Visit note: orthopaedic clinic group, artificial arms

The clinics want a left below-elbow prosthesis: a battery-driven forearm and hand for people with a short stump, worked by two muscle signals from the skin. One grip is enough, thumb against fingers. They expect 300 a year, each fitted to one wearer. It should be a middle-priced product.

**Use**
- Pinch 40 N at the fingertips, hold a 2 kg object, and carry a 5 kg bag (50 N) hooked on the shut fingers with the arm hanging.
- Open at least 65 mm between thumb and index tip. A full stroke takes under 2 s.
- Keep its grip without drawing current. If the hand is caught with a dead battery, under 90 N between thumb and fingertips must pull it open.
- The other hand turns the wrist, without end, and it stays where it is put. The hand comes off without tools.
- Twelve hours on one charge, at 0.5 W on average.

**Size and mass**
- At most 850 g complete.
- Hand at most 110 mm from wrist joint to curled fingertips and 75 mm over the knuckles. Wrist size is 50 mm.

**Must fit**
- Reference limb: about 62 mm deep over the elbow's condyles, narrower above them, ending about 95 mm beyond them. No shoulder strap. The fitter wants to see the skin during fitting.
- The clinics' skin electrodes, 27 × 18 × 9.5 mm.
- Their 12 V class II medical adapter with a 5.5 × 2.1 mm plug. Nothing on the wearer may be live while it charges.

**Surroundings**
- −10 to 40 °C, sweat, dust, an occasional splash, and a 1 m drop.

**Our side**
We are a small prosthetics maker with a precision workshop. There is no money for injection tools, and one technician assembles and services each arm with hand tools.

## Design

**What the grip asks of the drive**

A thumb about 70 mm long and fingers that act at about 56 mm share one drive, so a 40 N pinch needs 40 × (70 + 56) = 5.04 N m at the thumb. Wide open, the levers add up to about 135 mm, and the need is 5.4 N m. A 2 kg object resting on the thumb adds 19.6 N × 70 mm = 1.4 N m. A bag pulls at the fingertips, 37 mm below the knuckle axle: 50 × 0.037 = 1.9 N m.

The worst load is a blow or a trapped hand. I need a release that opens above the drive's own peak, and everything behind it must bear the release torque.

**Thumb and fingers both move**

With fixed fingers, a thumb tip 75 mm from its axle must swing about 51° to open 65 mm, and the slot in the palm grows with it. Instead a 31 mm steel rod joins levers of 12 mm on thumb and finger block. The two pins lie on opposite sides of the line between the axles, so the digits close on each other. The thumb swings 35.5° and the fingers follow by about as much. The tips open to about 75 mm.

The fingers have fixed bends and no middle joints. One grip doesn't need them.

**Fitting a motor into 50 mm of palm**

The gearmotor is 16 × 57 mm. In line with the 39 mm worm shaft it would take 96 mm, more than palm and wrist stub together. So it lies beside the worm, joined by a 28:32 spur pair, with its tail in the hollow stub.

A plain gear train would need current to hold. Even 2 W for that would empty a 7.4 Wh battery in under four hours. A single-start worm with a lead angle of 4.6° holds by itself while friction stays above about 0.08. The price is efficiency, about 30% with its bearings:

- Rated: 0.55 × 32/28 × 0.95 × 30 × 0.30 = 5.4 N m, of which I count on 5.3.
- Peak, at 0.62 N m: 6 N m.
- Speed: 140 rpm × 28/32 ÷ 30 = 4.08 rpm, or 24.5°/s.

At the peak, the teeth push the pinion sideways with 0.62 N m ÷ 7 mm ÷ cos 20° = 94 N. The gearhead allows 45 N, so a ball bearing in a screwed bridge carries the shaft's end. I estimate that this leaves 37 N for the gearhead. The worm's thrust is 6 N m ÷ 12 mm = 500 N, and up to 750 N when the clutch described next slips at 9 N m. It is taken by flanged bronze bushes through hardened shims.

**Letting go without power**

A tolerance ring between the bronze worm wheel and its hub slips at 7 to 9 N m. That is above the drive's 6 N m, and 50 to 80 N at the tips opens the hand, depending on how far it is open. The wheel is toothed all round, so it works wherever it comes to rest.

If only the fingers are forced, the rod carries 9 N m ÷ 11.2 mm = 800 N. That load must not pass through nylon:

- One milled 7075 aluminium frame holds motor, worm, thumb axle and knuckle axle.
- A 4 mm 7075 spine inside the thumb takes the rod's pin and meets the frame at the open stop.
- Two 2.5 mm stainless cheeks form the knuckle's lever.
- A hardened 4 mm tie rod carries the fingers' torque to the cheeks.

**A knuckle block made of slices**

Five nylon slices and four 3 mm stainless strips are drawn together by the tie rod. Each finger is pinned to its strip, whose tongue runs round the first bend. A single printed block would be simpler, but one broken finger would scrap it. Fingers and thumb have 1.2 mm nitrile rubber caps bonded over a nylon core. Silicone grips well too, but common glues don't hold it.

**A wrist that turns without end**

The aluminium stub turns in a collar bonded into the shell. Four sprung balls drop into a ring of 12 holes, giving steps of 30°. Seated in its hole, a ball pushes with about 19 N of its 15 to 30, so they hold 4 × 19 × 1.33 × 14 mm = 1.4 N m. A loose cable would wind up, so plus, ground, open and close pass through a coaxial plug on the axis. A knurled M46 × 1 ring holds the hand on and is undone by hand. Under it lies a plain PTFE ring, so the hand seats at any angle.

**Hanging on a short limb**

The socket is 9 mm narrower above the condyles than over them, and hangs there without a strap. It is printed to measure in clear PETG, polished and lacquered. An open 14 mm port lets sweat out and the donning sock be drawn through. The electrodes sit in windows with silicone seals.

**Battery, boards and leads**

Two lithium cells (7.4 V, 1 Ah) sit in a cradle between socket and wrist. The power board on the cradle charges them and cuts off hand and electrodes while an adapter is plugged in. The control board lies in the palm. Its Hall sensor reads a magnet in the finger block, beyond the clutch, so it still knows the opening after a slip. Damp can reach both boards, so they must be varnished, with their plugs masked, which isn't specified yet. All leads run inside. The forearm's are long enough to be plugged in outside the elbow end.

**How 300 a year shapes the pieces**

No injection tool pays, and shell and socket differ for every wearer. Shell, palm, thumb, fingers and slices are therefore powder-printed in PA12, with bores reamed where steel fits and heat-set inserts where screws go. Collar, stub, ribbed ring, worm and worm shaft are turned. Strips, cheeks, spine and rod are laser-cut flat, then reamed. Only the rubber pads and silicone plugs need moulds, and those are small. Motor, worm wheel, clutch ring, bushes, electrodes and coaxial pair are bought.

**Assembly and service**

The drive is built on its frame and lowered into the palm. Thumb and finger block follow, each on an axle put in from the side. Ribbed ring and PTFE ring go on before the stub is screwed to the hand, because its flange traps them. Then come the board and the covers. In the forearm, collar, panel and battery go in before the socket, which four screws hold.

For service the hand unscrews at the wrist. The thumb axle comes out with a screwdriver. The knuckle caps are stuck on with silicone and can be prised off, so one finger can be changed.

**Check against the brief**

- Pinch 40 N: to be tested. With the hand nearly shut it takes 5.04 of the rated 5.3 N m. Wide open, rated torque gives only 39 N, but the peak gives 6 N m ÷ 135 mm = 44 N, and the motor needs it only until the worm holds the grip. The worm's 30% efficiency is an estimate, and below about 27% the open hand falls short of 40 N even at the peak and needs a lower-geared spur pair.
- 2 kg: to be tested. Wide open, pinch and weight add up to 6.8 N m, just under the clutch's 7, so the ring's lower limit must rise if it slips in the test. The pads' friction is open too.
- 5 kg bag: its 1.9 N m is well under the clutch's 7, but the worm must hold it too, which is to be tested. The socket's hold is to be tested on each wearer.
- Opening: met, about 75 mm. Stroke: met, 35.5 ÷ 24.5 = 1.45 s with the hand empty, and about 1.6 s at 6.6 V, which leaves 0.4 s for slowing down at the ends.
- Grip without current: to be tested, as it rests on the worm's friction. If it creeps, the worm needs a smaller lead angle. Release under 90 N: met by calculation (50 to 80 N), to be tested on every hand. Forced at one finger alone, the hand takes over 100 N to open.
- Wrist: endless turning and removal without tools are met. Its holding torque is to be tested.
- Twelve hours: 7.4 Wh ÷ 0.5 W = 14.8 h. To be tested, above all in the cold. If cold or age leaves less than 6 Wh, the pack must grow.
- Mass: met, 730 g estimated.
- Hand size: met, about 99 mm long, or 107.5 mm with the ribbed ring, and 66.6 mm over the knuckle caps. Wrist 50 mm: met.
- Limb, electrodes and adapter: met by size (62 mm over the condyles and 98 mm beyond, windows 27.6 × 18.6 mm, jack 5.5 × 2.1 mm). The fit is proved at each fitting.
- Skin in view: a polished sample must show that the printed socket is clear enough.
- Charging cut-off: not shown yet. The interlock's circuit must be drawn and checked with its MOSFET failed, then tested on each arm.
- Drop and temperature: to be tested.
- Sweat, dust and splashes: to be tested. The boards' varnish is still to be specified, and the covers' seams aren't sealed, so the arm isn't waterproof.
- Price: not costed. Quotes and hours must be added up first.

The weak spot still open is one finger taking the whole release torque. The nylon under the strip's tongue may dent and the tongue may bend. I estimate up to 860 MPa in the tie rod if it is the little finger, which is why that rod is of hardened 420 steel. Strip and nylon must be worked out under that load before release, with a harder strip if it yields, and then tested.

design.py (build123d, millimetres) builds the pieces and their assembly, and ends with product, the parts list, where each made piece names the folder of its shop programs. Part 1 of 3:

FILE: design.py
"""Left below-elbow myoelectric prosthesis with a single-grip hand."""

import functools
import math
from bisect import bisect
from itertools import accumulate

from build123d import *


# Arm and hand coordinates: X towards the fingertips from the front of the ribbed ring,
# Y towards the little finger, Z out of the back of the hand.
ARM_SLOPE = 37
WRIST_ROLL = -15
WRIST_HEIGHT = 75.3

# Shell, made to measure for each wearer: rows of x, y from, y to, half depth
SHELL_ROWS = [(-252, -57, 39, 40), (-235, -49, 39, 38), (-222, -41, 39, 36), (-210, -34.5, 38.5, 34.5), (-200, -32, 37.5, 34),
              (-185, -31.5, 36.5, 33.5), (-150, -30.5, 35, 32), (-100, -28, 31.5, 29.5), (-50, -25.5, 28.5, 26.5), (-28, -25, 26.5, 25.5), (-22, -24.6, 25.3, 24.8), (-16, -23, 23, 23)]
SHELL_RIM = [(-209, None), (-213, -34), (-222, -35.5), (-233, -34), (-241, -29), (-245.5, -21), (-246, -13), (-243, -3), (-237, 9), (-229, 21), (-221, 32), (-216, None)]
SHELL_WALL = 3
SHELL_NOSE = -12.5
NOSE_D, NOSE_LENGTH, NOSE_BLEND = 47, 6, 1.8

# Socket, shaped to the wearer's limb
SOCKET_ROWS = [(-266, -56, 18, 37), (-257, -54, 16, 34), (-248, -51, 20.5, 34.5), (-241, -47.5, 27, 34.5), (-235, -44.5, 32.5, 34.2), (-224, -37.8, 35.6, 32.6),
               (-210, -30.7, 35, 31), (-200, -28.4, 34, 30.3), (-185, -26, 31, 26.5), (-172, -23.5, 28.5, 23), (-160, -21.5, 26, 20.5),
               (-147, -18.5, 22.5, 18), (-139, -14.5, 18.5, 14.5), (-134, -9, 13, 9)]
SOCKET_RIM = [(-212, None), (-216, -31.5), (-226, -34.5), (-236, -34.5), (-245, -31), (-251.5, -23.5), (-255.5, -13), (-256.5, 0), (-256.5, 10), (-256.5, None)]
SOCKET_GRIP = [(-266, 1), (-256, 3), (-248, 5), (-235, 0), (-134, 0)]  # how far each side swells inwards: 9 narrower above the condyles than over them
SOCKET_WALL = 3
SOCKET_BEAD = 4  # the rolled rim
SOCKET_SCREWS = [(-214.5, -29.5), (-228.5, 10.5)]
SOCKET_SCREW_SEAT, SOCKET_JOINT, SOCKET_NUT_SEAT = -0.4, -3.5, -5.6  # depths under the shell's skin
SOCKET_NUT_D, SOCKET_NUT_LENGTH, SOCKET_NUT_FLANGE, SOCKET_NUT_T = 5.5, 2, 10, 0.8  # the barrel ends inside the socket's wall

# Open port at the socket's end, low on the inner side: air and sweat leave by it, and the donning sock is drawn out through it
PORT_X, PORT_ANGLE, PORT_THREAD, PORT_PITCH, PORT_TAPPED = -146, -24, 18, 1, 8
PORT_BOSS_D, PORT_BOSS_TOP, PORT_BUSH_TOP = 23, -6, -1.5  # depths under the shell's skin; the boss passes inside the shell as the socket slides in
PORT_BUSH_D, PORT_BORE, PORT_BUSH_THREAD, PORT_RELIEF, PORT_SLOT = 20, 14, 6.5, (16.6, 1.5), (2, 1.5)

# Electrodes in the socket wall
ELECTRODE_AT = (-160, 2)
ELECTRODE = (27, 18, 9.5)
ELECTRODE_FACE, ELECTRODE_SEAT, ELECTRODE_EAR, ELECTRODE_SCREWS = -4.5, 2.2, 1.2, 18.6
ELECTRODE_INSERT_DEPTH = 3.5  # the inserts' holes are blind, and the wall on the skin's side stays whole
SEAL_GAP, SEAL_SQUEEZE, SEAL_T, SEAL_DEPTH = 2, 0.2, 2, 2.4  # a silicone ring round each electrode, squeezed on both sides, keeps sweat in the socket

# Battery in its cradle
BATTERY = (42, 30, 16)
BATTERY_Y = 2
BULKHEAD = (-84, -80)
BULKHEAD_WIDTH = 14
CRADLE_WALL, CRADLE_PLAY, CRADLE_SCREWS = 1.6, 0.4, 20.4
FOAM_T, FOAM_GAP = 3, 2
DRAIN, DRAIN_D = (-43, -15), 2.5  # at the shell's low end, on the inner side

# Power board on the cradle
POWER_BOARD, POWER_BOARD_X, POWER_BOARD_POSTS = (38, 29), -104, 3
POWER_BOARD_HOLES = [(-2, 11.5), (2, -11.5)]
POWER_PLUGS = {"panel": -6.3, "wrist": 7.6, "battery": 0, "open": 9.7, "close": -9.7}  # Y of each; the first two face the wrist, the others the elbow

# Switch and charge panel on the inner side
PANEL_AT = (-66.5, 1.5)
PANEL = (46, 21, 2.5)
PANEL_SUNK, PANEL_SCREWS, PANEL_WINDOW = 2.2, 19, (31.5, 17.5)
SWITCH_AT, SWITCH_D, JACK_AT, JACK_D = 7, 12, -8.5, 8

# Palm: outlines (Y, Z) at each X, from the little-finger side over the ribs of the back to the thumb side and the palm
PALM_REAR, PALM_REAR_D, PALM_FRONT = 1, 49, 50
LIP_TOP = 29.2
LIP = [(y, LIP_TOP) for y in (28, 21, 11, 1, -8, -17.5, -27)]
PALM_ROWS = {
    4: [(25.4, 2.9), (22.7, 13.9), (12.3, 21.3), (8, 23), (2.8, 24.3), (-1.5, 24.3), (-4.7, 24.1), (-9.8, 22.7), (-12.6, 21.4), (-21, 13.5), (-25.5, 1), (-22.7, -11.6), (-15.4, -20.2), (-2.9, -24.9), (5.9, -24.1), (14.7, -20.1), (22.6, -10.8)],
    7: [(26.5, 3), (24.5, 15), (13.7, 23.7), (8, 22.8), (3, 26.5), (-1.5, 24.2), (-5.2, 26.5), (-10, 23.3), (-13.5, 23), (-22.5, 14.5), (-26.5, 1), (-23.5, -12), (-16, -21), (-3, -25.5), (6, -24.5), (15, -20.5), (23, -11)],
    17: [(29, 5), (29.5, 17), (16.5, 26), (10.5, 23.5), (4.5, 28), (-1.3, 24.7), (-6, 28.3), (-11.5, 25), (-14, 26.5), (-24.5, 21), (-30, 2), (-27.5, -15), (-22, -25), (-2, -27), (8, -24), (16, -18), (24, -8)],
    31: [(30.5, 8), (32, 21), (21.5, 29), (15, 25.7), (7, 30.7), (-0.5, 26.5), (-7.5, 31), (-18, 27.3), (-23.5, 30), (-27, 28), (-32.5, 3), (-28, -16), (-23, -24), (-1, -24), (8, -21.5), (20, -12.5), (28.5, -1.5)],
    43: [(32, 11), (32.5, 26), (26.5, 32), (19.5, 28.2), (11, 32.7), (0.5, 28.2), (-8.3, 32.7), (-17.5, 28.5), (-26.5, 31.7), (-31, 28.5), (-33, 6), (-29, -7), (-24, -13), (0, -14.5), (9, -13), (20, -7.5), (28, 3)],
    48: [(32, 12), (32, 27.5), *LIP, (-31.5, 28), (-32.5, 9), (-29, -1), (-23, -6), (0, -9), (9, -8), (19, -2), (28, 6)],
    PALM_FRONT: [(32, 12.5), (32, 27.5), *LIP, (-31.5, 28), (-32, 10), (-28, 4), (-22, 0), (0, -2), (9, -1.5), (19, 2), (28, 8)]}
FACET_BLEND = 0.7
BEAD_AT, BEAD_D, BEAD_ENDS = (49.2, 28.9), 2.2, (-30.6, 31)  # the round bead along the lip
PANEL_FACET, PANEL_FACET_FLOOR = [(47.5, -23.5, 30.4), (37, -20.3, 29.7), (45, -18.3, 29.4)], (44.5, -20.7, 28.3)  # a small sunk triangle behind it
PALM_WALL = 2.1
RIB_CORNERS = (2, 4, 6)
SEAM = [(0, -9), (7, -10), (17, -11.5), (31, -18), (51, -17.5)]  # between back cover and thumb-side panel
SEAM_GAP = 0.6
COVER_EDGE = [(0, 13), (7, 17), (13, 15.5), (23, 18), (32, 21), (41, 24), (51, 24)]  # back cover on the base
PANEL_EDGE = [(0, 1), (36, 1), (46, 13), (51, 13)]  # panel on the base
COVER_SCREW, COVER_SKIN = (28.5, 14), 30.6  # under the plug on the little-finger side
PANEL_SCREW, PANEL_SKIN = (26, 7), -28.9
FRONT_SCREW, FRONT_SKIN = (2.4, -9.5), 44.2  # under the plug in the palm
PLUG_D, PLUG_T, PLUG_SQUEEZE, HEAD_ROOM, UNDER_HEAD, SCREW_BOSS_D = 6.6, 1.6, 0.3, 1.8, 1.9, 10.4
PLUG_LIP, PLUG_FLANGE_D = 0.7, 7.8  # each plug snaps behind a lip
COVER_LEG, COVER_LEG_PLAY = ((3, 6), (-8.5, -4.5)), 0.25  # stands on the drive frame
PRESS, SLIDE, LOOSE = 0.05, 0.05, 0.35  # steel pins in nylon: reamed tight, reamed free, and free as printed

# Knuckle block
KNUCKLE = (48, 18.5)
KNUCKLE_D, KNUCKLE_LENGTH, KNUCKLE_SLOPE, KNUCKLE_WIDTH = 15, 11.5, -14, 63
KNUCKLE_SEAM, KNUCKLE_PLAY = 0.4, 0.5
CAP_T, CAP_HOLLOW, CAP_SPIGOT = 1.8, 0.6, (9.6, 12, 1.2)
AXLE_D, AXLE_LENGTH, AXLE_ROOM, AXLE_BUSH_D = 5, 58, 60.4, 7  # the axle is fast in the middle slice and turns in ISO 3547 bushes
LUG_Y, LUG_T, LUG_D, LUG_PLAY, LUG_FLOAT = 18.3, 5, 10, 0.2, 0.7  # the thumb-side lug locates the block between the lever's cheeks, and the other floats
END_BLEND = 0.8
MAGNET_D, MAGNET_T, MAGNET_R, MAGNET_ANGLE, MAGNET_Y = 6, 2, 6.7, 177, 1  # in the back of the middle slice, for the Hall sensor that reads the hand's opening
TIE_D, TIE_LENGTH, TIE_THREAD, TIE_HOLE, TIE_NUT_Y, TIE_NUT_T = 4, 62.4, 4.5, 4.1, 28, 2  # hardened; the strips bear on its plain shank

# Fingers: Y at the root, Y at the tip, lengths of the three phalanges
FINGER_PITCH = 17
FINGERS = {"index": (-1.5 * FINGER_PITCH, -22.5, (22, 16.5, 15.5)), "middle": (-0.5 * FINGER_PITCH, -7.5, (22, 16.5, 15.5)),
           "ring": (0.5 * FINGER_PITCH, 7.5, (20, 16, 14)), "little": (1.5 * FINGER_PITCH, 24, (17.5, 11.5, 10.5))}
FINGER_SLOPES = (-21, -46, -69)
FINGER_ROOT, FINGER_TIP = (13, 11.8), (10.6, 8.4)  # width, height
FINGER_BEND_R, FINGER_FULLNESS = 8, 3
NAIL_LENGTH, NAIL_STEP = 6, 1
SOFT_TIP = 4  # beyond the nail step, the pad is the whole fingertip
PAD_DEPTHS = (3.3, 2, 0)  # of the pad's seat from the middle line, at the two bends and the tip
PAD_T, CORE_BEND_R = 1.2, 16  # each pad is let in by so much, and caps a nylon core that runs to the tip with eased bends
STRIP_T, STRIP_SLOT, STRIP_EYE_D, STRIP_UNDER = 3, 3.4, 11, -1.5
TONGUE_ROOT, TONGUE_TIP, TONGUE_SHORT, TONGUE_PLAY = 4.2, (-0.4, 1.4), 2.5, 0.15  # the strip's tongue runs on round the first bend, nearly to the second
STRIP_PIN, STRIP_PIN_D, STRIP_PIN_LENGTH, STRIP_PIN_TIP = (11, 1.5), 2.5, 10, 3.8

# Thumb
THUMB = (24, -14.5)  # its axle
THUMB_AXLE_D, THUMB_AXLE_PLAY, THUMB_AXLE_LEAD, THUMB_PLUG_Y = 6, 0.02, 0.7, -26.2  # it slides through the frame's ear and is screwed down onto the floor of a seat in its plate
THUMB_SEAT, THUMB_THREAD, THUMB_THREAD_LENGTH, THUMB_RELIEF, THUMB_SLOT = 3, 3, 5, (2.2, 1.2), (1, 1.2)
THUMB_SIDES, THUMB_PLAY = (-23, -2.9), 0.6
HUB_R, CHEEK_R, SHROUD_END, SHROUD_SIDE = 14.8, 10.5, 176, -20.3
DRUM_R, DRUM_END, DRUM_LEAD = 16.6, 40, 3  # the root's round front runs on a felt wiper in the palm's lip, and shuts the drive in at every opening
WIPER_T, WIPER_Z, WIPER_SQUEEZE, WIPER_BACK = 2, (-15, -11), 0.25, 1.6
THROAT, THROAT_BLEND = [(47, -20), (56, -13)], 2.5  # the root is hollowed, so that it stays 4 clear of the lip and nips nothing
# An aluminium spine, slid in from behind, joins clutch hub, rod pin and open stop, and its tang carries the nylon thumb
SPINE_Y, SPINE_T, SPINE_PLAY, SPINE_SLOPE = -17, 4, 0.15, -10
TANG = [(16, -10), (29.5, -7.8), (29.5, -4), (14.2, -4), (14.2, 1.5)]  # along and across that slope, from the axle
THUMB_START, THUMB_Y = (49, -19), (-13, -15)
THUMB_LENGTHS, THUMB_SLOPES = (14, 14, 22), (-20, -13, -1)
THUMB_ROOT, THUMB_TIP = (15.5, 14), (15, 11)
THUMB_PAD_DEPTHS = (4.5, 3, 0.4)
THUMB_FACETS = {
    27: [(-3, -15), (-6, -12), (-19.5, -12), (-22.7, -15), (-22.7, -25), (-18, -28.4), (-8, -28.4), (-3, -25)],
    37: [(-3, -15), (-6, -11.5), (-19.5, -11.5), (-22.7, -15), (-22.7, -26), (-18, -33), (-8, -33), (-3, -26)],
    47: [(-3, -16), (-7, -11), (-19, -11), (-22.7, -16), (-22.5, -24), (-18, -31), (-8, -31), (-3.5, -24)],
    54: [(-4, -17), (-8, -12.3), (-18, -12.3), (-22, -17), (-22, -25), (-18, -29.3), (-8, -29.3), (-4, -25)]}
THUMB_RANGE = (-2.5, 33)  # from the pads touching to the stop, wide open

# Rod between thumb and knuckle block
LEVER, THUMB_LEVER_ANGLE, LEVER_EYE_D = 12, 17, 8.4
ROD_LENGTH, ROD_T, ROD_EYE_D, ROD_WIDTH, ROD_Y, ROD_SLOT = 31, 3, 8.6, 5.5, -18.7, 3.5
ROD_HEEL = 5  # fills the rod's slot in the thumb where this comes out from under the wiper
ROD_PIN_D, ROD_PIN_LENGTH, ROD_BUSH_D = 4, 10, 5.5  # ISO 3547 wrapped bushes spring into reamed H7 eyes
CHEEK_T, CHEEK_PLAY, CHEEK_TIE_D = 2.5, 0.2, 9
LEVER_PIN_PLAY, LEVER_PIN_HEAD = 0.02, (6, 1)
CLIP_GROOVE_D, CLIP_D, CLIP_T = 3.2, 7, 0.6  # DIN 6799

# Worm stage, 30:1
WORM_MODULE, WORM_PITCH_D, WHEEL_TEETH, PRESSURE_ANGLE, WORM_BACKLASH = 0.8, 10, 30, 20, 0.1
LEAD_ANGLE = math.degrees(math.asin(WORM_MODULE / WORM_PITCH_D))
WORM_LEAD = round(math.pi * WORM_MODULE / math.cos(math.radians(LEAD_ANGLE)), 2)
WHEEL_PITCH_D = WORM_MODULE * WHEEL_TEETH / math.cos(math.radians(LEAD_ANGLE))
WORM = (-7, THUMB[1] + (WHEEL_PITCH_D + WORM_PITCH_D) / 2)
WORM_X, WORM_LENGTH, WORM_HUB_D, WORM_HUB_LENGTH = 13.8, 16.4, 7.6, 4.7
WORM_PIN_D, WORM_PIN_AT = 1.5, 2.2
WHEEL_WIDTH, WHEEL_OUTSIDE_D, WHEEL_BORE = 8, 26.3, 17.5
SHAFT_D, SHAFT_PLAY, SHAFT_X, SHAFT_LENGTH = 4, 0.03, 4.5, 35
BUSH_D, BUSH_LENGTH, BUSH_FLANGE_D, BUSH_FLANGE_T = 8, 4, 10, 1.5  # sintered bushes are sold 0.02 to 0.04 over size, to press into a reamed H7 seat
WASHER_D, WASHER_T, END_PLAY = 8, 0.5, 0.1  # DIN 988 shims; the rear one is picked from 0.2 to 0.8 to give this play

CLUTCH_D, CLUTCH_WIDTH, CLUTCH_STRIP, CLUTCH_WAVES, CLUTCH_TIGHT = 16, 6, 0.2, 18, 0.04
CLUTCH_PILOT_D, CLUTCH_BOSS_D, CLUTCH_BOSS_T, CLUTCH_BORE = 17.45, 15.9, 0.4, 6.03
# The wheel lies between the hub's flange and a DIN 988 shim on the frame's plate, and the hub's sleeve runs through the thumb to the ear:
# metal faces hold the wheel on the worm's centre plane within half of the play
HUB_FLANGE_D, HUB_SLEEVE_D, HUB_SLEEVE_PLAY, HUB_PLAY, WHEEL_SHIM = 20, 7.8, 0.03, 0.08, (16, 22, 0.5)
HUB_PIN_R, HUB_PIN_ANGLES, HUB_PIN_D, HUB_PIN_LENGTH, PIN_FIT = 5.8, (60, 150, 240, 330), 2.5, 12, 0.02  # so much tight in the hub, and free in the spine

# Spur pair, 28 to 32, and gearmotor
SPUR_MODULE, PINION_TEETH, SPUR_TEETH, SPUR_WIDTH, SPUR_BACKLASH = 0.5, 28, 32, 4, 0.05
SPUR_SEAT_D, SPUR_FLAT, SPUR_PLAY = 3, 1, 0.06  # the flat drives
PINION_HUB_D, PINION_HUB_LENGTH, PINION_PLAY = 4.4, 0.3, 0.1  # the pinion is shut in between the flat's end and the inner ring of the bearing
# A ball bearing 683 in a bridge takes the shaft's end, and 57 of the pinion's 94 N; the bridge finds its place on the shaft before its screws are done up
BEARING_D, BEARING_T, BEARING_RINGS, BEARING_PLAY = 7, 3, (4.3, 4.6), 0.04
BRIDGE_T, BRIDGE_D, BRIDGE_TOP, BRIDGE_BORE, BRIDGE_SCREWS_Z = 3.8, 11, 10.4, 6, (4.4, 8.5)
MOTOR = (WORM[0] + SPUR_MODULE * (PINION_TEETH + SPUR_TEETH) / 2, WORM[1])
MOTOR_D, GEARHEAD_LENGTH, CAN_LENGTH, ENCODER_LENGTH = 16, 21, 33, 3
MOTOR_PILOT_D, MOTOR_PCD = 6, 13
DRIVE_RATED, DRIVE_PEAK = 5.3, 6  # N m at the thumb

# Drive frame, which carries motor, worm, both ends of the thumb axle and the knuckle axle
FRAME_X = (2.5, 39.2)
FRAME_SIDE, FRAME_UNDER, FRAME_TOP = -12.5, -3.2, 13.5
FRAME_PLATE = (WORM[0] + WHEEL_WIDTH / 2 + WHEEL_SHIM[2] + HUB_PLAY / 2, 5.5)
FRAME_KEEL = [(FRAME_X[0], -17), (19, -20.5), (28, -20.5), (FRAME_X[1], -13)]
FLANGE_T, SLEEVE_X, SLEEVE_CORNER_Z, MOTOR_BED_D = 3, 33, 0, 17
WINDOW_Z, WINDOW_R, WINDOW_FLOOR = (-5.7, 10.8), 3.1, -13.3
CHEEK_Y, CHEEK_STEP_X, CHEEK_TOP, CHEEK_BLEND = -25, 31.6, 8.3, 2.1
EAR_Y, EAR_R = (-23.6, -20.8), 5.5
LUG_FOOT = [(42, FRAME_UNDER), (48.5, 4), (48.5, 11.5)]
ROD_WAY_X, ROD_WAY_Y, ROD_WAY_Z = (30.4, 42.6), (-22.1, -16.9), (-6.2, 9.4)

# Control board
BOARD_Z, BOARD_T = 14.5, 1
BOARD_OUTLINE = [(12, -17), (17, -22), (30, -22), (30, -12), (39.5, -12), (39.5, 18.5), (23.5, 18.5), (23.5, 23), (16, 23), (12, 19)]
BOARD_HOLES, BOARD_HOLE_D = [(26, -18.5), (19.5, 19.7)], 2.2
WRIST_PLUG_Y, MOTOR_PLUG_Y, HALL_X = 9.8, -5, 37.5
PLUG_ROOM = ((9, 19.5), (-12.2, 15.5), (BOARD_Z, BOARD_Z + 5.8))  # over the two plugs

# Wrist: the ribbed ring is the nut that holds the hand's stub in the collar
RING_D, RING_WIDTH, RING_RIBS, RIB_DEPTH = 50, 8.5, 196, 0.3  # DIN 82 RAA 0.8
RING_THREAD, RING_PITCH, RING_LIP, RING_BORE, RING_RELIEF = 46, 1, 1.4, 38.8, (46.4, 2)
COLLAR_D = 46
COLLAR_FLOOR, COLLAR_END, COLLAR_BORE, COLLAR_SPIGOT_D = -32.5, -40.5, 38, 41
COLLAR_PILOT, COLLAR_RECESS = (44.7, 1.5), (42, -4.4)  # the pilot starts the ring square on its thread
THREAD_RELIEF = (44.6, -7, -8.5)
LOCK_CORD, RING_SKIRT_D, RING_LEAD = 1, 46.2, 0.3  # an O-ring in the thread's relief, squeezed a fifth by the ring's skirt, keeps the ring from working loose
GLUE_GROOVES, GLUE_GROOVE = (-17, -25), (2, 0.4)
STUB_D, STUB_FLANGE_D, STUB_FLANGE, STUB_END, STUB_FLOOR = 37.9, 41.6, (-4.2, -2.4), -30, 3
STUB_SCREW_R, FRAME_SCREW_ANGLES, BASE_SCREW_ANGLES = 14, (134, 276), (224, 316)
STUB_BORE, STUB_POCKET_WIDTH, STUB_POCKET_ANGLES, MOTOR_POCKET_FLOOR = 18, 6.3, (100, 316), -22
WIRE_WAY, WIRE_WAY_D = (8.5, 12), 6
THRUST_RING_D, THRUST_RING_BORE, THRUST_RING_T = 41.4, 38.3, 1  # plain, so that it seats at any angle; of PTFE, so that the turning hand drags less on the ring than its thread holds
DETENT_D, DETENT_T, DETENTS, DETENT_R, DETENT_HOLE, DETENT_SCREW_R = 36, 2, 12, 14, 3.6, 8.6
PLUNGERS, PLUNGER_D, PLUNGER_PITCH, PLUNGER_LENGTH, PLUNGER_BALL, PLUNGER_STROKE, PLUNGER_GAP = 4, 8, 1.25, 16, 4.5, 1.5, 0.2
PLUNGER_TURN = 60  # two detents on, clear of the switch panel
COAX_D, COAX_SEAT_D, COAX_FLANGE_D, COAX_PIN_D = 10, 10.1, 12, 6
COAX_THREAD, COAX_HEAD, COAX_RECESS, COAX_TAIL = 12, (16, 2), (16.5, 2.5), (10, 5)  # the plug is screwed in and out from the hand's side, and its lead's plug passes the thread


# ---------------------------------------------------------------- ways of drawing

def polar(centre, radius, angle):
    return centre[0] + radius * math.cos(math.radians(angle)), centre[1] + radius * math.sin(math.radians(angle))


def side(y):
    """The side view (X, Z) at y; it is extruded towards -Y."""
    return Plane.XZ.offset(-y)


def across(x):
    """The end view (Y, Z) at x; it is extruded towards +X."""
    return Plane.YZ.offset(x)


def on_y(place, y):
    return place[0], y, place[1]


def bar(d, start, end, mode=Mode.ADD):
    way = Vector(end) - Vector(start)
    add(Solid.make_cylinder(d / 2, way.length, Plane(Vector(start), z_dir=way)), mode=mode)


def hole(d, start, end):
    bar(d, start, end, Mode.SUBTRACT)


def block(x, y, z, mode=Mode.ADD):
    add(Solid.make_box(x[1] - x[0], y[1] - y[0], z[1] - z[0], Plane((x[0], y[0], z[0]))), mode=mode)


def prism(plane, corners, depth):
    return Solid.extrude(Face(Wire.make_polygon([plane.from_local_coords(c) for c in corners])), plane.z_dir * depth)


def turned(corners):
    """A body of revolution about Z from its half section (radius, z)."""
    with BuildPart() as part:
        with BuildSketch(Plane.XZ):
            Polygon(*corners, align=None)
        revolve(axis=Axis.Z)
    return part.part


def oval(x, y0, y1, depth, fullness):
    """The outline across X at x, from y0 to y1 and depth to each side; fullness 2 is an ellipse."""
    y, half, edges = (y0 + y1) / 2, (y1 - y0) / 2, []
    for high in (depth, -depth):
        turns = [k * math.pi / 400 for k in range(401)]
        rise = [abs(math.sin(t)) ** (2 / fullness) if 0 < k < 400 else 0 for k, t in enumerate(turns)]
        fine = [Vector(x, y + half * math.copysign(abs(math.cos(t)) ** (2 / fullness), math.cos(t)), high * r) for t, r in zip(turns, rise)]
        run = [0, *accumulate((b - a).length for a, b in zip(fine, fine[1:]))]
        spots = [(bisect(run, s := run[-1] * k / 12) - 1, s) for k in range(1, 12)]
        points = [fine[0], *(fine[i] + (fine[i + 1] - fine[i]) * ((s - run[i]) / (run[i + 1] - run[i])) for i, s in spots), fine[-1]]
        ways = [Vector(0, 0, way * high).normalized() * (run[-1] / 12) for way in (1, -1)]
        edges.append(Edge.make_spline(points, ways, parameters=list(range(13)), scale=False))
    return Wire(edges)


def row_at(rows, x):
    """The row at x, on curves through the given rows that never overshoot them."""
    rates = [[(v - u) / (b[0] - a[0]) for u, v in zip(a, b)] for a, b in zip(rows, rows[1:])]
    slopes = [rates[0], *([2 * p * q / (p + q) if p * q > 0 else 0 for p, q in zip(a, b)] for a, b in zip(rates, rates[1:])), rates[-1]]
    k = min(max(bisect([r[0] for r in rows], x) - 1, 0), len(rows) - 2)
    h = rows[k + 1][0] - rows[k][0]
    t = (x - rows[k][0]) / h
    return [(1 + 2 * t) * (1 - t) ** 2 * a + t * (1 - t) ** 2 * h * p + t * t * (3 - 2 * t) * b + t * t * (t - 1) * h * q
            for a, b, p, q in zip(rows[k], rows[k + 1], slopes[k], slopes[k + 1])]


def limb_fullness(x):
    """Round at the wrist, fuller over the elbow."""
    return 2 + 0.3 * min(-x / 200, 1) ** 2


def walled(rows, x, wall):
    """The row at x, less a wall that is measured square to the skin."""
    (_, y0, y1, depth), behind, ahead = row_at(rows, x), row_at(rows, x - 2), row_at(rows, x + 2)
    thick = [wall * math.hypot(1, (b - a) / 4) for a, b in zip(behind[1:], ahead[1:])]
    return x, y0 + thick[0], y1 - thick[1], depth - thick[2]


def limb(rows, start, end, wall=0.0, count=28):
    """A smooth body along X through the rows, or with wall the room inside it."""
    stations = [start + (end - start) * k / (count - 1) for k in range(count)]
    return Solid.make_loft([oval(*walled(rows, x, wall), limb_fullness(x)) for x in stations])


def on_limb(rows, x, y):
    """The point of the limb's +Z side that lies at x, y."""
    _, y0, y1, depth = row_at(rows, x)
    n = limb_fullness(x)
    return Vector(x, y, depth * max(1 - abs((2 * y - y0 - y1) / (y1 - y0)) ** n, 0) ** (1 / n))


def limb_plane(rows, x, y, way):
    """The plane that touches the limb at x, y on its +Z side (way 1) or its -Z side (way -1)."""
    at = on_limb(rows, x, y)
    out = (on_limb(rows, x + 0.1, y) - at).cross(on_limb(rows, x, y + 0.1) - at)
    return Plane((at.X, at.Y, way * at.Z), z_dir=(out.X, out.Y, way * out.Z))


def rim_line(rows, rim, grow):
    """The closed trim line from its side view, the same on both sides; grow moves it out from the limb's middle."""
    half = [Vector(rim[0][0], row_at(rows, rim[0][0])[1], 0), *(on_limb(rows, *p) for p in rim[1:-1]), Vector(rim[-1][0], row_at(rows, rim[-1][0])[2], 0)]
    points = [*half, *(Vector(p.X, p.Y, -p.Z) for p in half[-2:0:-1])]
    run = [0, *accumulate((b - a).length for a, b in zip(points, points[1:] + points[:1]))]
    middles = [Vector(p.X, sum(row_at(rows, p.X)[1:3]) / 2, 0) for p in points]
    return Edge.make_spline([m + (p - m) * grow for p, m in zip(points, middles)], periodic=True, parameters=run)


def trimmed(body, rows, rim):
    """What stays of a hollow limb when it is cut along its trim line, square to the wall."""
    band = Face.make_surface_from_curves(rim_line(rows, rim, 0.7), rim_line(rows, rim, 1.2))
    halves = body.split(band, keep=Keep.ALL)
    return max(halves, key=lambda s: s.bounding_box().max.X)


def cup(rows, rim, wall, grip, bead, count=56):
    """A hollow limb with a shut end, lofted out to its rim, over a rolled edge and back down inside."""
    def point(x, angle, inside):
        _, y0, y1, depth = walled(rows, x, wall * inside)
        depth -= inside * row_at(grip, x)[1]
        c, s, n = -math.cos(angle), math.sin(angle), limb_fullness(x)
        r = (abs(c) ** n + abs(s) ** n) ** (-1 / n)
        return Vector(x, (y0 + y1) / 2 + r * c * (y1 - y0) / 2, r * s * depth)

    def angle_of(x, y):
        _, y0, y1, depth = row_at(rows, x)
        return math.atan2(on_limb(rows, x, y).Z / depth, (y0 + y1 - 2 * y) / (y1 - y0))

    half = [(0, rim[0][0]), *((angle_of(*p), p[0]) for p in rim[1:-1]), (math.pi, rim[-1][0])]
    ends = [(-half[1][0], half[1][1]), *half, (2 * math.pi - half[-2][0], half[-2][1])]
    angles = [2 * math.pi * k / count for k in range(count)]
    edge = [row_at(ends, min(a, 2 * math.pi - a))[1] for a in angles]
    edge = [(edge[k - 1] + 2 * x + edge[(k + 1) % count]) / 4 for k, x in enumerate(edge)]
    starts = rows[-1][0], rows[-1][0] - wall
    outer, inner = ([[point(start + (x - start) * k / 21, a, inside) for a, x in zip(angles, edge)] for k in range(22)] for inside, start in enumerate(starts))
    roll = []
    for k, (o, i) in enumerate(zip(outer[-1], inner[-1])):
        out = (o - i).normalized()
        away = (outer[-1][(k + 1) % count] - outer[-1][k - 1]).cross(out).normalized()
        away *= math.copysign(1, -away.X)
        arc = Edge.make_three_point_arc(o, (o + i) / 2 + away * 0.8 * bead + out * 0.1 * bead, i)
        roll.append([arc @ t + out * 0.3 * bead * math.sin(math.pi * t) for t in (j / 8 for j in range(9))])
    hoop = lambda points: Wire([Edge.make_spline(list(points), periodic=True, parameters=list(range(count + 1)))])
    skins = [Shell.make_loft([hoop(p) for p in grid]).face() for grid in (outer, list(zip(*roll)), inner)]
    return Solid(Shell([*skins, Face(hoop(outer[0])), Face(hoop(inner[0]))])).fix()


def facets(x, corners, blend=FACET_BLEND):
    """A closed outline across X whose corners are softened."""
    points, edges = [Vector(x, *c) for c in corners], []
    cut = [(p + (points[k - 1] - p).normalized() * blend, p + (points[(k + 1) % len(points)] - p).normalized() * blend) for k, p in enumerate(points)]
    for k, p in enumerate(points):
        edges += [Edge.make_bezier(cut[k][0], p, cut[k][1]), Edge.make_line(cut[k][1], cut[(k + 1) % len(points)][0])]
    return Wire(edges)


def joints_of(start, lengths, slopes):
    points = [start]
    for length, slope in zip(lengths, slopes):
        points.append(polar(points[-1], length, slope))
    return points


def digit(start, lengths, slopes, ys, root, tip, bend=FINGER_BEND_R):
    """A finger or thumb: lofted along its bent middle line, tapering to a round tip."""
    with BuildLine(Plane.XZ) as middle:
        FilletPolyline(*joints_of(start, lengths, slopes), radius=bend)
    line, dome = middle.wire(), 0.5 * tip[1]
    shaft = line.length - dome
    stations = [(shaft * k / 19, 1) for k in range(20)] + [(shaft + dome * math.sin(math.radians(a)), math.cos(math.radians(a))) for a in (24, 46, 64, 80)]
    sections = []
    for run, size in stations:
        t = run / line.length
        width, height = ((a + (b - a) * t) * size for a, b in zip(root, tip))
        ahead = line.tangent_at(t)
        at = Plane(line.position_at(t) + Vector(0, ys[0] + (ys[1] - ys[0]) * t * t, 0), ahead, ahead.cross(Vector(0, 1, 0)))
        sections.append(at * oval(0, -width / 2, width / 2, height / 2, FINGER_FULLNESS))
    return Solid.make_loft(sections)


# ---------------------------------------------------------------- outer shapes

TIE = polar(KNUCKLE, KNUCKLE_LENGTH, KNUCKLE_SLOPE)


@functools.cache
def palm_skin():
    rows = [facets(x, corners) for x, corners in PALM_ROWS.items()]
    on_ring = lambda p: Vector(PALM_REAR, 0, 0) + Vector(0, p.Y, p.Z).normalized() * PALM_REAR_D / 2
    rear = Wire([Edge.make_bezier(a, on_ring(a + b) * 2 - (a + b) / 2, b) for a, b in ((on_ring(e @ 0), on_ring(e @ 1)) for e in rows[0].order_edges())])
    return Solid.make_loft([rear, *rows], ruled=True)


def lip_bead():
    with BuildPart() as bead:
        bar(BEAD_D, *(on_y(BEAD_AT, y) for y in BEAD_ENDS))
        fillet(bead.edges().filter_by(GeomType.CIRCLE), 0.4 * BEAD_D)
    return bead.part


@functools.cache
def finger_skin(name):
    root_y, tip_y, lengths = FINGERS[name]
    return digit(TIE, lengths, FINGER_SLOPES, (root_y, tip_y), FINGER_ROOT, FINGER_TIP)


@functools.cache
def thumb_skin():
    return digit(THUMB_START, THUMB_LENGTHS, THUMB_SLOPES, THUMB_Y, THUMB_ROOT, THUMB_TIP)


def knuckle_outline():
    with BuildSketch() as outline:
        with Locations(Location(polar(KNUCKLE, KNUCKLE_LENGTH / 2, KNUCKLE_SLOPE), KNUCKLE_SLOPE)):
            SlotCenterToCenter(KNUCKLE_LENGTH, KNUCKLE_D)
    return outline.sketch


def meeting(a, ra, b, rb):
    """The point ra from a and rb from b, to the left of the line from a to b."""
    span = math.dist(a, b)
    turn = math.degrees(math.acos((ra * ra + span * span - rb * rb) / (2 * ra * span)))
    return polar(a, ra, math.degrees(math.atan2(b[1] - a[1], b[0] - a[0])) + turn)


THUMB_PIN = polar(THUMB, LEVER, THUMB_LEVER_ANGLE)
FINGER_PIN = meeting(THUMB_PIN, ROD_LENGTH, KNUCKLE, LEVER)
ROD_SIDES = (ROD_Y - ROD_SLOT / 2, ROD_Y + ROD_SLOT / 2)
WHEEL_FACE = WORM[0] - WHEEL_WIDTH / 2
HUB_FLANGE_T = WHEEL_FACE - SPINE_Y - SPINE_T
THRUST_STACK = WASHER_T + BUSH_FLANGE_T + END_PLAY / 2
WINDOW_X = (WORM_X - THRUST_STACK, WORM_X + WORM_LENGTH + THRUST_STACK)
LUG_SIDES = (LUG_Y - LUG_T / 2, LUG_Y + LUG_T / 2)
FRAME_BACK = MOTOR[0] - MOTOR_BED_D / 2
MOTOR_FACE = FRAME_X[1] - FLANGE_T
MOTOR_SCREWS = [polar((0, 0), MOTOR_PCD / 2, a) for a in (45, 135, 225, 315)]
SPUR_X = SHAFT_X + SHAFT_LENGTH
FRAME_SCREWS = [polar((0, 0), STUB_SCREW_R, a) for a in FRAME_SCREW_ANGLES]
BASE_SCREWS = [polar((0, 0), STUB_SCREW_R, a) for a in BASE_SCREW_ANGLES]
DETENT_SCREWS = [(DETENT_SCREW_R, 0), (-DETENT_SCREW_R, 0)]
PLUNGER_PLACES = [polar((0, 0), DETENT_R, PLUNGER_TURN + 360 * k / PLUNGERS) for k in range(PLUNGERS)]
PLUG_STACK = PLUG_T + HEAD_ROOM + UNDER_HEAD
POST_X = (PANEL_SCREW[0] - 4, PANEL_SCREW[0] + 4)
THUMB_NOTCH = THUMB[1] + 5.2
WIPER_X = THUMB[0] + DRUM_R - WIPER_SQUEEZE
WIPER_Y = (THUMB_SIDES[0] - THUMB_PLAY, THUMB_SIDES[1] + THUMB_PLAY)
THUMB_SEAT_Y = FRAME_PLATE[0] + THUMB_SEAT
CHEEKS_Y = (FINGERS["index"][0] + STRIP_T / 2, LUG_PLAY - LUG_SIDES[0])  # the thumb-side face of each
THUMB_LUG_Y = CHEEKS_Y[0] + CHEEK_T + LUG_PLAY
BRIDGE_X = SPUR_X + SPUR_WIDTH + PINION_HUB_LENGTH + PINION_PLAY
BRIDGE_SCREWS = [(BRIDGE_X + BRIDGE_T / 2, z) for z in BRIDGE_SCREWS_Z]
POWER_BOARD_Z = (BATTERY[2] + FOAM_GAP) / 2 + CRADLE_WALL + POWER_BOARD_POSTS
FAR = 60


# ---------------------------------------------------------------- forearm

def socket_screw_planes():
    return [limb_plane(SHELL_ROWS, *at, way) for way in (1, -1) for at in SOCKET_SCREWS]


def lengthwise(plane):
    return Plane(plane.origin, Vector(1, 0, 0) - plane.z_dir * plane.z_dir.X, plane.z_dir)


def electrode_planes():
    return [lengthwise(limb_plane(SOCKET_ROWS, *ELECTRODE_AT, way)) for way in (1, -1)]


def panel_plane():
    return lengthwise(limb_plane(SHELL_ROWS, *PANEL_AT, -1)).offset(-PANEL_SUNK)


def port_plane():
    """On the shell's skin, square to the line from the socket's middle."""
    middle, out = Vector(PORT_X, sum(row_at(SOCKET_ROWS, PORT_X)[1:3]) / 2, 0), Vector(0, *polar((0, 0), 1, PORT_ANGLE))
    skin = Edge.make_line(middle, middle + out * FAR).closest_points(oval(*row_at(SHELL_ROWS, PORT_X), limb_fullness(PORT_X)))[0]
    return Plane(skin, (1, 0, 0), out)


def spot(plane, z, x=0):
    return plane.from_local_coords((x, 0, z))


def slab(plane, length, width, corner, z0, z1):
    with BuildSketch(plane.offset(z0)) as outline:
        RectangleRounded(length, width, corner)
    return Solid.extrude(outline.sketch.face(), plane.z_dir * (z1 - z0))


def insert_seat(size, length, mouth, way):
    """The hole for a heat-set insert, with room under it for the screw's tip."""
    mouth, way = Vector(mouth), Vector(way)
    hole(size + 1, mouth, mouth + way * length)
    hole(size + 0.3, mouth, mouth + way * (length + 1.6))


def make_shell():
    elbow, wrist, panel, drain = SHELL_ROWS[0][0] + 2, SHELL_ROWS[-1][0], panel_plane(), limb_plane(SHELL_ROWS, *DRAIN, -1)
    with BuildPart() as room:
        add(limb(SHELL_ROWS, elbow - 1, COLLAR_END - 0.5, SHELL_WALL))
        block(BULKHEAD, (-FAR, FAR), (-BULKHEAD_WIDTH / 2, BULKHEAD_WIDTH / 2), Mode.SUBTRACT)
        for y in (BATTERY_Y - CRADLE_SCREWS, BATTERY_Y + CRADLE_SCREWS):
            hole(8, (BULKHEAD[0], y, 0), (BULKHEAD[0] + 7, y, 0))
        add(slab(panel, PANEL[0] + 4, PANEL[1] + 4, 7, -PANEL[2] - 2, 5), mode=Mode.SUBTRACT)
        for x in (-PANEL_SCREWS, PANEL_SCREWS):
            hole(6.5, spot(panel, 0, x), spot(panel, -PANEL[2] - 6.5, x))
        for plane in socket_screw_planes():
            hole(10, spot(plane, 0), spot(plane, SOCKET_JOINT))
    with BuildPart() as nose:
        bar(NOSE_D, (SHELL_NOSE - NOSE_LENGTH, 0, 0), (SHELL_NOSE, 0, 0))
        fillet(nose.edges().filter_by(GeomType.CIRCLE).sort_by(Axis.X)[-1], NOSE_BLEND)
    with BuildPart() as shell:
        add(trimmed(limb(SHELL_ROWS, elbow, wrist) - room.part, SHELL_ROWS, SHELL_RIM))
        add(nose.part)
        hole(COLLAR_SPIGOT_D + LOOSE, (COLLAR_END - 1, 0, 0), (0, 0, 0))
        for y in (BATTERY_Y - CRADLE_SCREWS, BATTERY_Y + CRADLE_SCREWS):
            insert_seat(3, 4, (BULKHEAD[0], y, 0), (1, 0, 0))
        hole(DRAIN_D, spot(drain, 1), spot(drain, -SHELL_WALL - 2))
        add(slab(panel, PANEL[0] + 0.6, PANEL[1] + 0.6, 5.3, -PANEL[2], 5), mode=Mode.SUBTRACT)
        add(slab(panel, *PANEL_WINDOW, 3, -12, 0), mode=Mode.SUBTRACT)
        for x in (-PANEL_SCREWS, PANEL_SCREWS):
            insert_seat(2, 3, spot(panel, -PANEL[2], x), -panel.z_dir)
        for plane in socket_screw_planes():
            hole(8.2, spot(plane, SOCKET_SCREW_SEAT), spot(plane, 3))
            hole(4.5, spot(plane, -6), spot(plane, 3))
        hole(PORT_BUSH_D + 2 * LOOSE, spot(port_plane(), -8), spot(port_plane(), 3))
    return shell.part


def make_socket():
    # Printed in clear PETG, polished and clear-coated, where a fitter would draw a sheet over a cast of the limb and break the cast out
    port = port_plane()
    with BuildPart() as frames:
        bar(PORT_BOSS_D, spot(port, -24), spot(port, PORT_BOSS_TOP))
        for plane in electrode_planes():
            add(slab(plane, 2 * ELECTRODE_SCREWS + 7, ELECTRODE[1] + 2 * SEAL_GAP + 3.6, 6, -10, ELECTRODE_SEAT))
        add(limb(SOCKET_ROWS, ELECTRODE_AT[0] - 30, SOCKET_ROWS[-1][0] - 1, SOCKET_WALL / 2, 10), mode=Mode.SUBTRACT)
    with BuildPart() as socket:
        add(cup(SOCKET_ROWS, SOCKET_RIM, SOCKET_WALL, SOCKET_GRIP, SOCKET_BEAD))
        add(frames.part)
        for plane in socket_screw_planes():
            bar(9, spot(plane, SOCKET_JOINT - 1.5), spot(plane, SOCKET_JOINT))
            hole(12, spot(plane, SOCKET_JOINT), spot(plane, 0))
        for plane in electrode_planes():
            add(slab(plane, ELECTRODE[0] + 0.6, ELECTRODE[1] + 0.6, 3.3, -11, 5), mode=Mode.SUBTRACT)
            add(slab(plane, ELECTRODE[0] + 2 * SEAL_GAP, ELECTRODE[1] + 2 * SEAL_GAP, 3 + SEAL_GAP, ELECTRODE_SEAT - SEAL_DEPTH, 5), mode=Mode.SUBTRACT)
            for x in (-ELECTRODE_SCREWS, ELECTRODE_SCREWS):
                hole(3, spot(plane, ELECTRODE_SEAT, x), spot(plane, ELECTRODE_SEAT - ELECTRODE_INSERT_DEPTH, x))
        for plane in socket_screw_planes():
            hole(SOCKET_NUT_D - 0.05, spot(plane, -9), spot(plane, 0))
            hole(SOCKET_NUT_FLANGE + 0.4, spot(plane, -11), spot(plane, SOCKET_NUT_SEAT))
        hole(PORT_THREAD - PORT_PITCH, spot(port, -26), spot(port, 0))  # printed at the thread's core size, and tapped
    return socket.part


def make_port_bush():
    """Screwed into the socket through the shell, on PTFE tape; its mouths are eased for the sock, and a flat key fits its slot."""
    bore, thread, outer, (relief, width), top, end = PORT_BORE / 2, PORT_THREAD / 2, PORT_BUSH_D / 2, PORT_RELIEF, PORT_BUSH_TOP - PORT_BOSS_TOP, -PORT_BUSH_THREAD
    with BuildPart() as bush:
        add(turned([(bore, end + 0.8), (bore + 0.8, end), (thread - 0.6, end), (thread, end + 0.6), (thread, -width), (relief / 2, -width), (relief / 2, 0),
                    (outer, 0), (outer, top - 0.4), (outer - 0.4, top), (bore + 1, top), (bore, top - 1)]))
        block((-outer, outer), (-PORT_SLOT[0] / 2, PORT_SLOT[0] / 2), (top - PORT_SLOT[1], top), Mode.SUBTRACT)
    return bush.part


def seal_outline():
    with BuildSketch() as outline:
        for grow, mode in ((SEAL_GAP + SEAL_SQUEEZE, Mode.ADD), (-SEAL_SQUEEZE, Mode.SUBTRACT)):
            RectangleRounded(ELECTRODE[0] + 2 * grow, ELECTRODE[1] + 2 * grow, 3 + grow, mode=mode)
    return outline.sketch


def make_electrode_seal():
    with BuildPart() as seal:
        extrude(seal_outline(), amount=SEAL_T)
    return seal.part

def make_battery_cradle():
    """A box, open towards the wrist, that the shell's bulkhead closes; z runs towards the elbow."""
    width, height, length = BATTERY[1] + 2 * CRADLE_PLAY, BATTERY[2] + FOAM_GAP, BATTERY[0] + CRADLE_PLAY
    with BuildPart() as cradle:
        with BuildSketch():
            RectangleRounded(width + 2 * CRADLE_WALL, height + 2 * CRADLE_WALL, 2.6)
        extrude(amount=length + CRADLE_WALL)
        with BuildSketch():
            SlotCenterToCenter(2 * CRADLE_SCREWS, 7.5)
            with Locations((CRADLE_SCREWS, 0), (-CRADLE_SCREWS, 0)):
                Circle(1.7, mode=Mode.SUBTRACT)
        extrude(amount=3)
        with BuildSketch():
            RectangleRounded(width, height, 1)
        extrude(amount=length, mode=Mode.SUBTRACT)
        hole(10, (0, 0, length), (0, 0, length + CRADLE_WALL))  # for the pack's leads, and to push it out
        for x, y in POWER_BOARD_HOLES:
            along = BULKHEAD[0] - POWER_BOARD_X - x
            bar(6, (y, -height / 2 - 0.5, along), (y, -POWER_BOARD_Z, along))
            hole(3, (y, -POWER_BOARD_Z, along), (y, 3.6 - POWER_BOARD_Z, along))
    return cradle.part


def power_board_outline():
    with BuildSketch() as outline:
        RectangleRounded(*POWER_BOARD, 1)
    return outline.sketch


def make_power_board():
    with BuildPart() as board:
        extrude(power_board_outline(), amount=BOARD_T)
        for at in POWER_BOARD_HOLES:
            hole(BOARD_HOLE_D, (*at, 0), (*at, BOARD_T))
    return board.part


def foam_outline():
    with BuildSketch() as outline:
        RectangleRounded(BATTERY[0] - 8, BATTERY[1] - 6, 3)
    return outline.sketch


def make_battery_foam():
    with BuildPart() as foam:
        extrude(foam_outline(), amount=FOAM_T)
    return foam.part


def make_switch_panel():
    with BuildPart() as panel:
        add(slab(Plane.XY, PANEL[0], PANEL[1], 5, -PANEL[2], 0))
        chamfer(panel.edges().group_by(Axis.Z)[-1], 0.5)
        with Locations((SWITCH_AT, 0)):
            Hole(SWITCH_D / 2 + 0.15)
        with Locations((JACK_AT, 0)):
            Hole(JACK_D / 2 + 0.15)
        with Locations((PANEL_SCREWS, 0), (-PANEL_SCREWS, 0)):
            CounterSinkHole(1.2, 2.25, counter_sink_angle=90)
    return panel.part


# ---------------------------------------------------------------- wrist (z is the arm's X)

def make_wrist_collar():
    bore, spigot, thread, flange, pilot, recess = (d / 2 for d in (COLLAR_BORE, COLLAR_SPIGOT_D, RING_THREAD, COLLAR_D, COLLAR_PILOT[0], COLLAR_RECESS[0]))
    nose, start, step = -RING_LIP, -RING_LIP - COLLAR_PILOT[1], COLLAR_RECESS[1]
    relief, (relief_from, relief_to), (width, depth) = THREAD_RELIEF[0] / 2, THREAD_RELIEF[1:], GLUE_GROOVE
    grooves = [p for z in GLUE_GROOVES for p in ((spigot, z + width), (spigot - depth, z + width), (spigot - depth, z), (spigot, z))]
    with BuildPart() as collar:
        add(turned([(0, COLLAR_FLOOR), (bore, COLLAR_FLOOR), (bore, step - 0.5), (bore + 0.5, step), (recess, step), (recess, nose - 0.3), (recess + 0.3, nose),
                    (pilot - 0.3, nose), (pilot, nose - 0.3), (pilot, start), (thread, start - thread + pilot), (thread, relief_from), (relief, relief_from), (relief, relief_to),
                    (flange, relief_to), (flange, SHELL_NOSE), (spigot, SHELL_NOSE), *grooves, (spigot, COLLAR_END + 0.5), (spigot - 0.5, COLLAR_END), (0, COLLAR_END)]))
        hole(COAX_RECESS[0], (0, 0, COLLAR_FLOOR - COAX_RECESS[1]), (0, 0, COLLAR_FLOOR))
        hole(COAX_THREAD, (0, 0, COLLAR_END), (0, 0, COLLAR_FLOOR))
        for at in PLUNGER_PLACES:
            hole(PLUNGER_D, (*at, COLLAR_END), (*at, COLLAR_FLOOR))
    return collar.part


def make_wrist_ring():
    outer, thread, relief, bore = RING_D / 2, RING_THREAD / 2, RING_RELIEF[0] / 2, RING_BORE / 2
    edge, start, skirt, end = outer - 0.5, -RING_LIP - RING_RELIEF[1], RING_SKIRT_D / 2, THREAD_RELIEF[1]
    with BuildPart() as ring:
        with BuildSketch():
            Polygon(*(polar((0, 0), outer - RIB_DEPTH * (k % 2), 180 * k / RING_RIBS) for k in range(2 * RING_RIBS)), align=None)
        extrude(amount=-RING_WIDTH)
        add(turned([(bore, 0), (edge, 0), (edge + 1, -1), (edge + 1, 1 - RING_WIDTH), (edge, -RING_WIDTH), (skirt + RING_LEAD, -RING_WIDTH), (skirt, RING_LEAD - RING_WIDTH),
                    (skirt, end), (thread, end), (thread, start), (relief, start), (relief, -RING_LIP), (bore, -RING_LIP)]), mode=Mode.INTERSECT)
    return ring.part


def make_wrist_stub():
    """The coaxial socket's seat runs right through, so that its plug passes."""
    journal, flange, seat, face = STUB_D / 2, STUB_FLANGE_D / 2, COAX_SEAT_D / 2, FRAME_X[0]
    with BuildPart() as stub:
        add(turned([(seat, MOTOR_POCKET_FLOOR), (STUB_BORE / 2, MOTOR_POCKET_FLOOR), (STUB_BORE / 2, face), (journal - 0.5, face), (journal, face - 0.5), (journal, STUB_FLANGE[1]), (flange, STUB_FLANGE[1]), (flange, STUB_FLANGE[0]),
                    (journal, STUB_FLANGE[0]), (journal, STUB_END + 0.5), (journal - 0.5, STUB_END),
                    (COAX_FLANGE_D / 2 + 0.1, STUB_END), (COAX_FLANGE_D / 2 + 0.1, STUB_END + 1), (seat, STUB_END + 1)]))
        hole(MOTOR_BED_D, (*MOTOR, MOTOR_POCKET_FLOOR), (*MOTOR, face))
        hole(WIRE_WAY_D, (*WIRE_WAY, MOTOR_POCKET_FLOOR), (*WIRE_WAY, face))
        with BuildSketch(Plane.XY.offset(STUB_END)):
            SlotArc(CenterArc((0, 0), STUB_SCREW_R, STUB_POCKET_ANGLES[0], STUB_POCKET_ANGLES[1] - STUB_POCKET_ANGLES[0], mode=Mode.PRIVATE), STUB_POCKET_WIDTH)
        extrude(amount=face - STUB_FLOOR - STUB_END, dir=(0, 0, 1), mode=Mode.SUBTRACT)
        for at in (*FRAME_SCREWS, *BASE_SCREWS):
            hole(3.3, (*at, face - STUB_FLOOR), (*at, face))
        for at in DETENT_SCREWS:
            hole(2, (*at, STUB_END), (*at, STUB_END + 5))
            hole(1.6, (*at, STUB_END), (*at, STUB_END + 6.3))
    return stub.part


def detent_outline():
    with BuildSketch() as outline:
        Circle(DETENT_D / 2)
        Circle(COAX_PIN_D / 2 + 1, mode=Mode.SUBTRACT)
        with PolarLocations(DETENT_R, DETENTS):
            Circle(DETENT_HOLE / 2, mode=Mode.SUBTRACT)
    return outline.sketch


def make_detent_plate():
    with BuildPart() as plate:
        extrude(detent_outline(), amount=DETENT_T)
        with Locations(*[(*at, DETENT_T) for at in DETENT_SCREWS]):
            CounterSinkHole(1.1, 2.25, counter_sink_angle=90)
    return plate.part


def make_thrust_ring():
    with BuildPart() as ring:
        Cylinder(THRUST_RING_D / 2, THRUST_RING_T, align=(Align.CENTER, Align.CENTER, Align.MIN))
        hole(THRUST_RING_BORE, (0, 0, 0), (0, 0, THRUST_RING_T))
    return ring.part


# ---------------------------------------------------------------- palm

@functools.cache
def palm_room(wall=PALM_WALL):
    """The room inside the palm; the ribs stay solid."""
    rows = {x: [Vector(c) for k, c in enumerate(corners) if k not in RIB_CORNERS] for x, corners in PALM_ROWS.items()}
    stations = {PALM_REAR - 0.5: [p.normalized() * PALM_REAR_D / 2 for p in rows[7]], **{x: rows[x] for x in rows if x < KNUCKLE[0]}, PALM_FRONT - 2.5: rows[PALM_FRONT]}
    sections = []
    for x, points in stations.items():
        inward = [Vector(0, 0, 1).cross((b - a).normalized()) for a, b in zip(points, points[1:] + points[:1])]
        moved = [p + (inward[k - 1] + inward[k]) * (wall / (1 + inward[k - 1].dot(inward[k]))) for k, p in enumerate(points)]
        sections.append(Wire.make_polygon([(x, p.X, p.Y) for p in moved]))
    return Solid.make_loft(sections, ruled=True)


def above(edge, y0, y1):
    """All that lies over a parting line of the side view, from y0 to y1."""
    return prism(side(y1), [*edge, (edge[-1][0], FAR), (edge[0][0], FAR)], y1 - y0)


def along_seam(y0, y1):
    """The band from y0 to y1 beside the seam on the back."""
    return prism(Plane.XY.offset(-5), [*((x, y + y0) for x, y in SEAM), *((x, y + y1) for x, y in SEAM[::-1])], FAR)


def knuckle_room():
    """What the knuckle block sweeps."""
    r, top, under = KNUCKLE_D / 2 + KNUCKLE_PLAY, KNUCKLE_SLOPE + THUMB_RANGE[1] + 4, KNUCKLE_SLOPE + THUMB_RANGE[0] - 4
    with BuildPart() as room:
        with BuildSketch(Plane.XZ):
            with Locations(KNUCKLE):
                Circle(r)
            a, b = polar(KNUCKLE, r, top + 90), polar(KNUCKLE, r, under - 90)
            Polygon(KNUCKLE, b, polar(b, 15, under), polar(a, 15, top), a, align=None)
        extrude(amount=FAR, both=True)
    return room.part


def plug_seat(skin, way):
    """A mouth in the skin, and behind its lip the groove for a plug's flange."""
    skin, way = Vector(skin), Vector(way)
    hole(PLUG_D, skin - way * 6, skin + way * PLUG_T)
    hole(PLUG_FLANGE_D + 0.1, skin + way * PLUG_LIP, skin + way * PLUG_T)


def plugged_hole(skin, way):
    """A screw's hole that starts at the skin, with the seat for its plug."""
    skin, way = Vector(skin), Vector(way)
    plug_seat(skin, way)
    hole(6.1, skin, skin + way * (PLUG_T + HEAD_ROOM))
    hole(3.4, skin, skin + way * 8)


def thumb_opening(radius, top):
    """What the thumb sweeps in the side view, round a hub of that radius and up to top."""
    rear, front, back, (low, high) = THUMB[0] - radius, THUMB[0] + DRUM_R + 0.5, WIPER_X + WIPER_T, WIPER_Z
    with BuildSketch() as outline:
        with Locations(THUMB):
            Circle(radius)
        Polygon((rear, THUMB[1]), (rear, -FAR), (FAR, -FAR), (FAR, low), (back, low), (back, high), (front, high), (front, FRAME_UNDER), (THUMB[0], FRAME_UNDER), align=None)
        Polygon((0, top), (THUMB[0], top), (THUMB[0], FAR), (0, FAR), align=None, mode=Mode.SUBTRACT)
    return outline.sketch
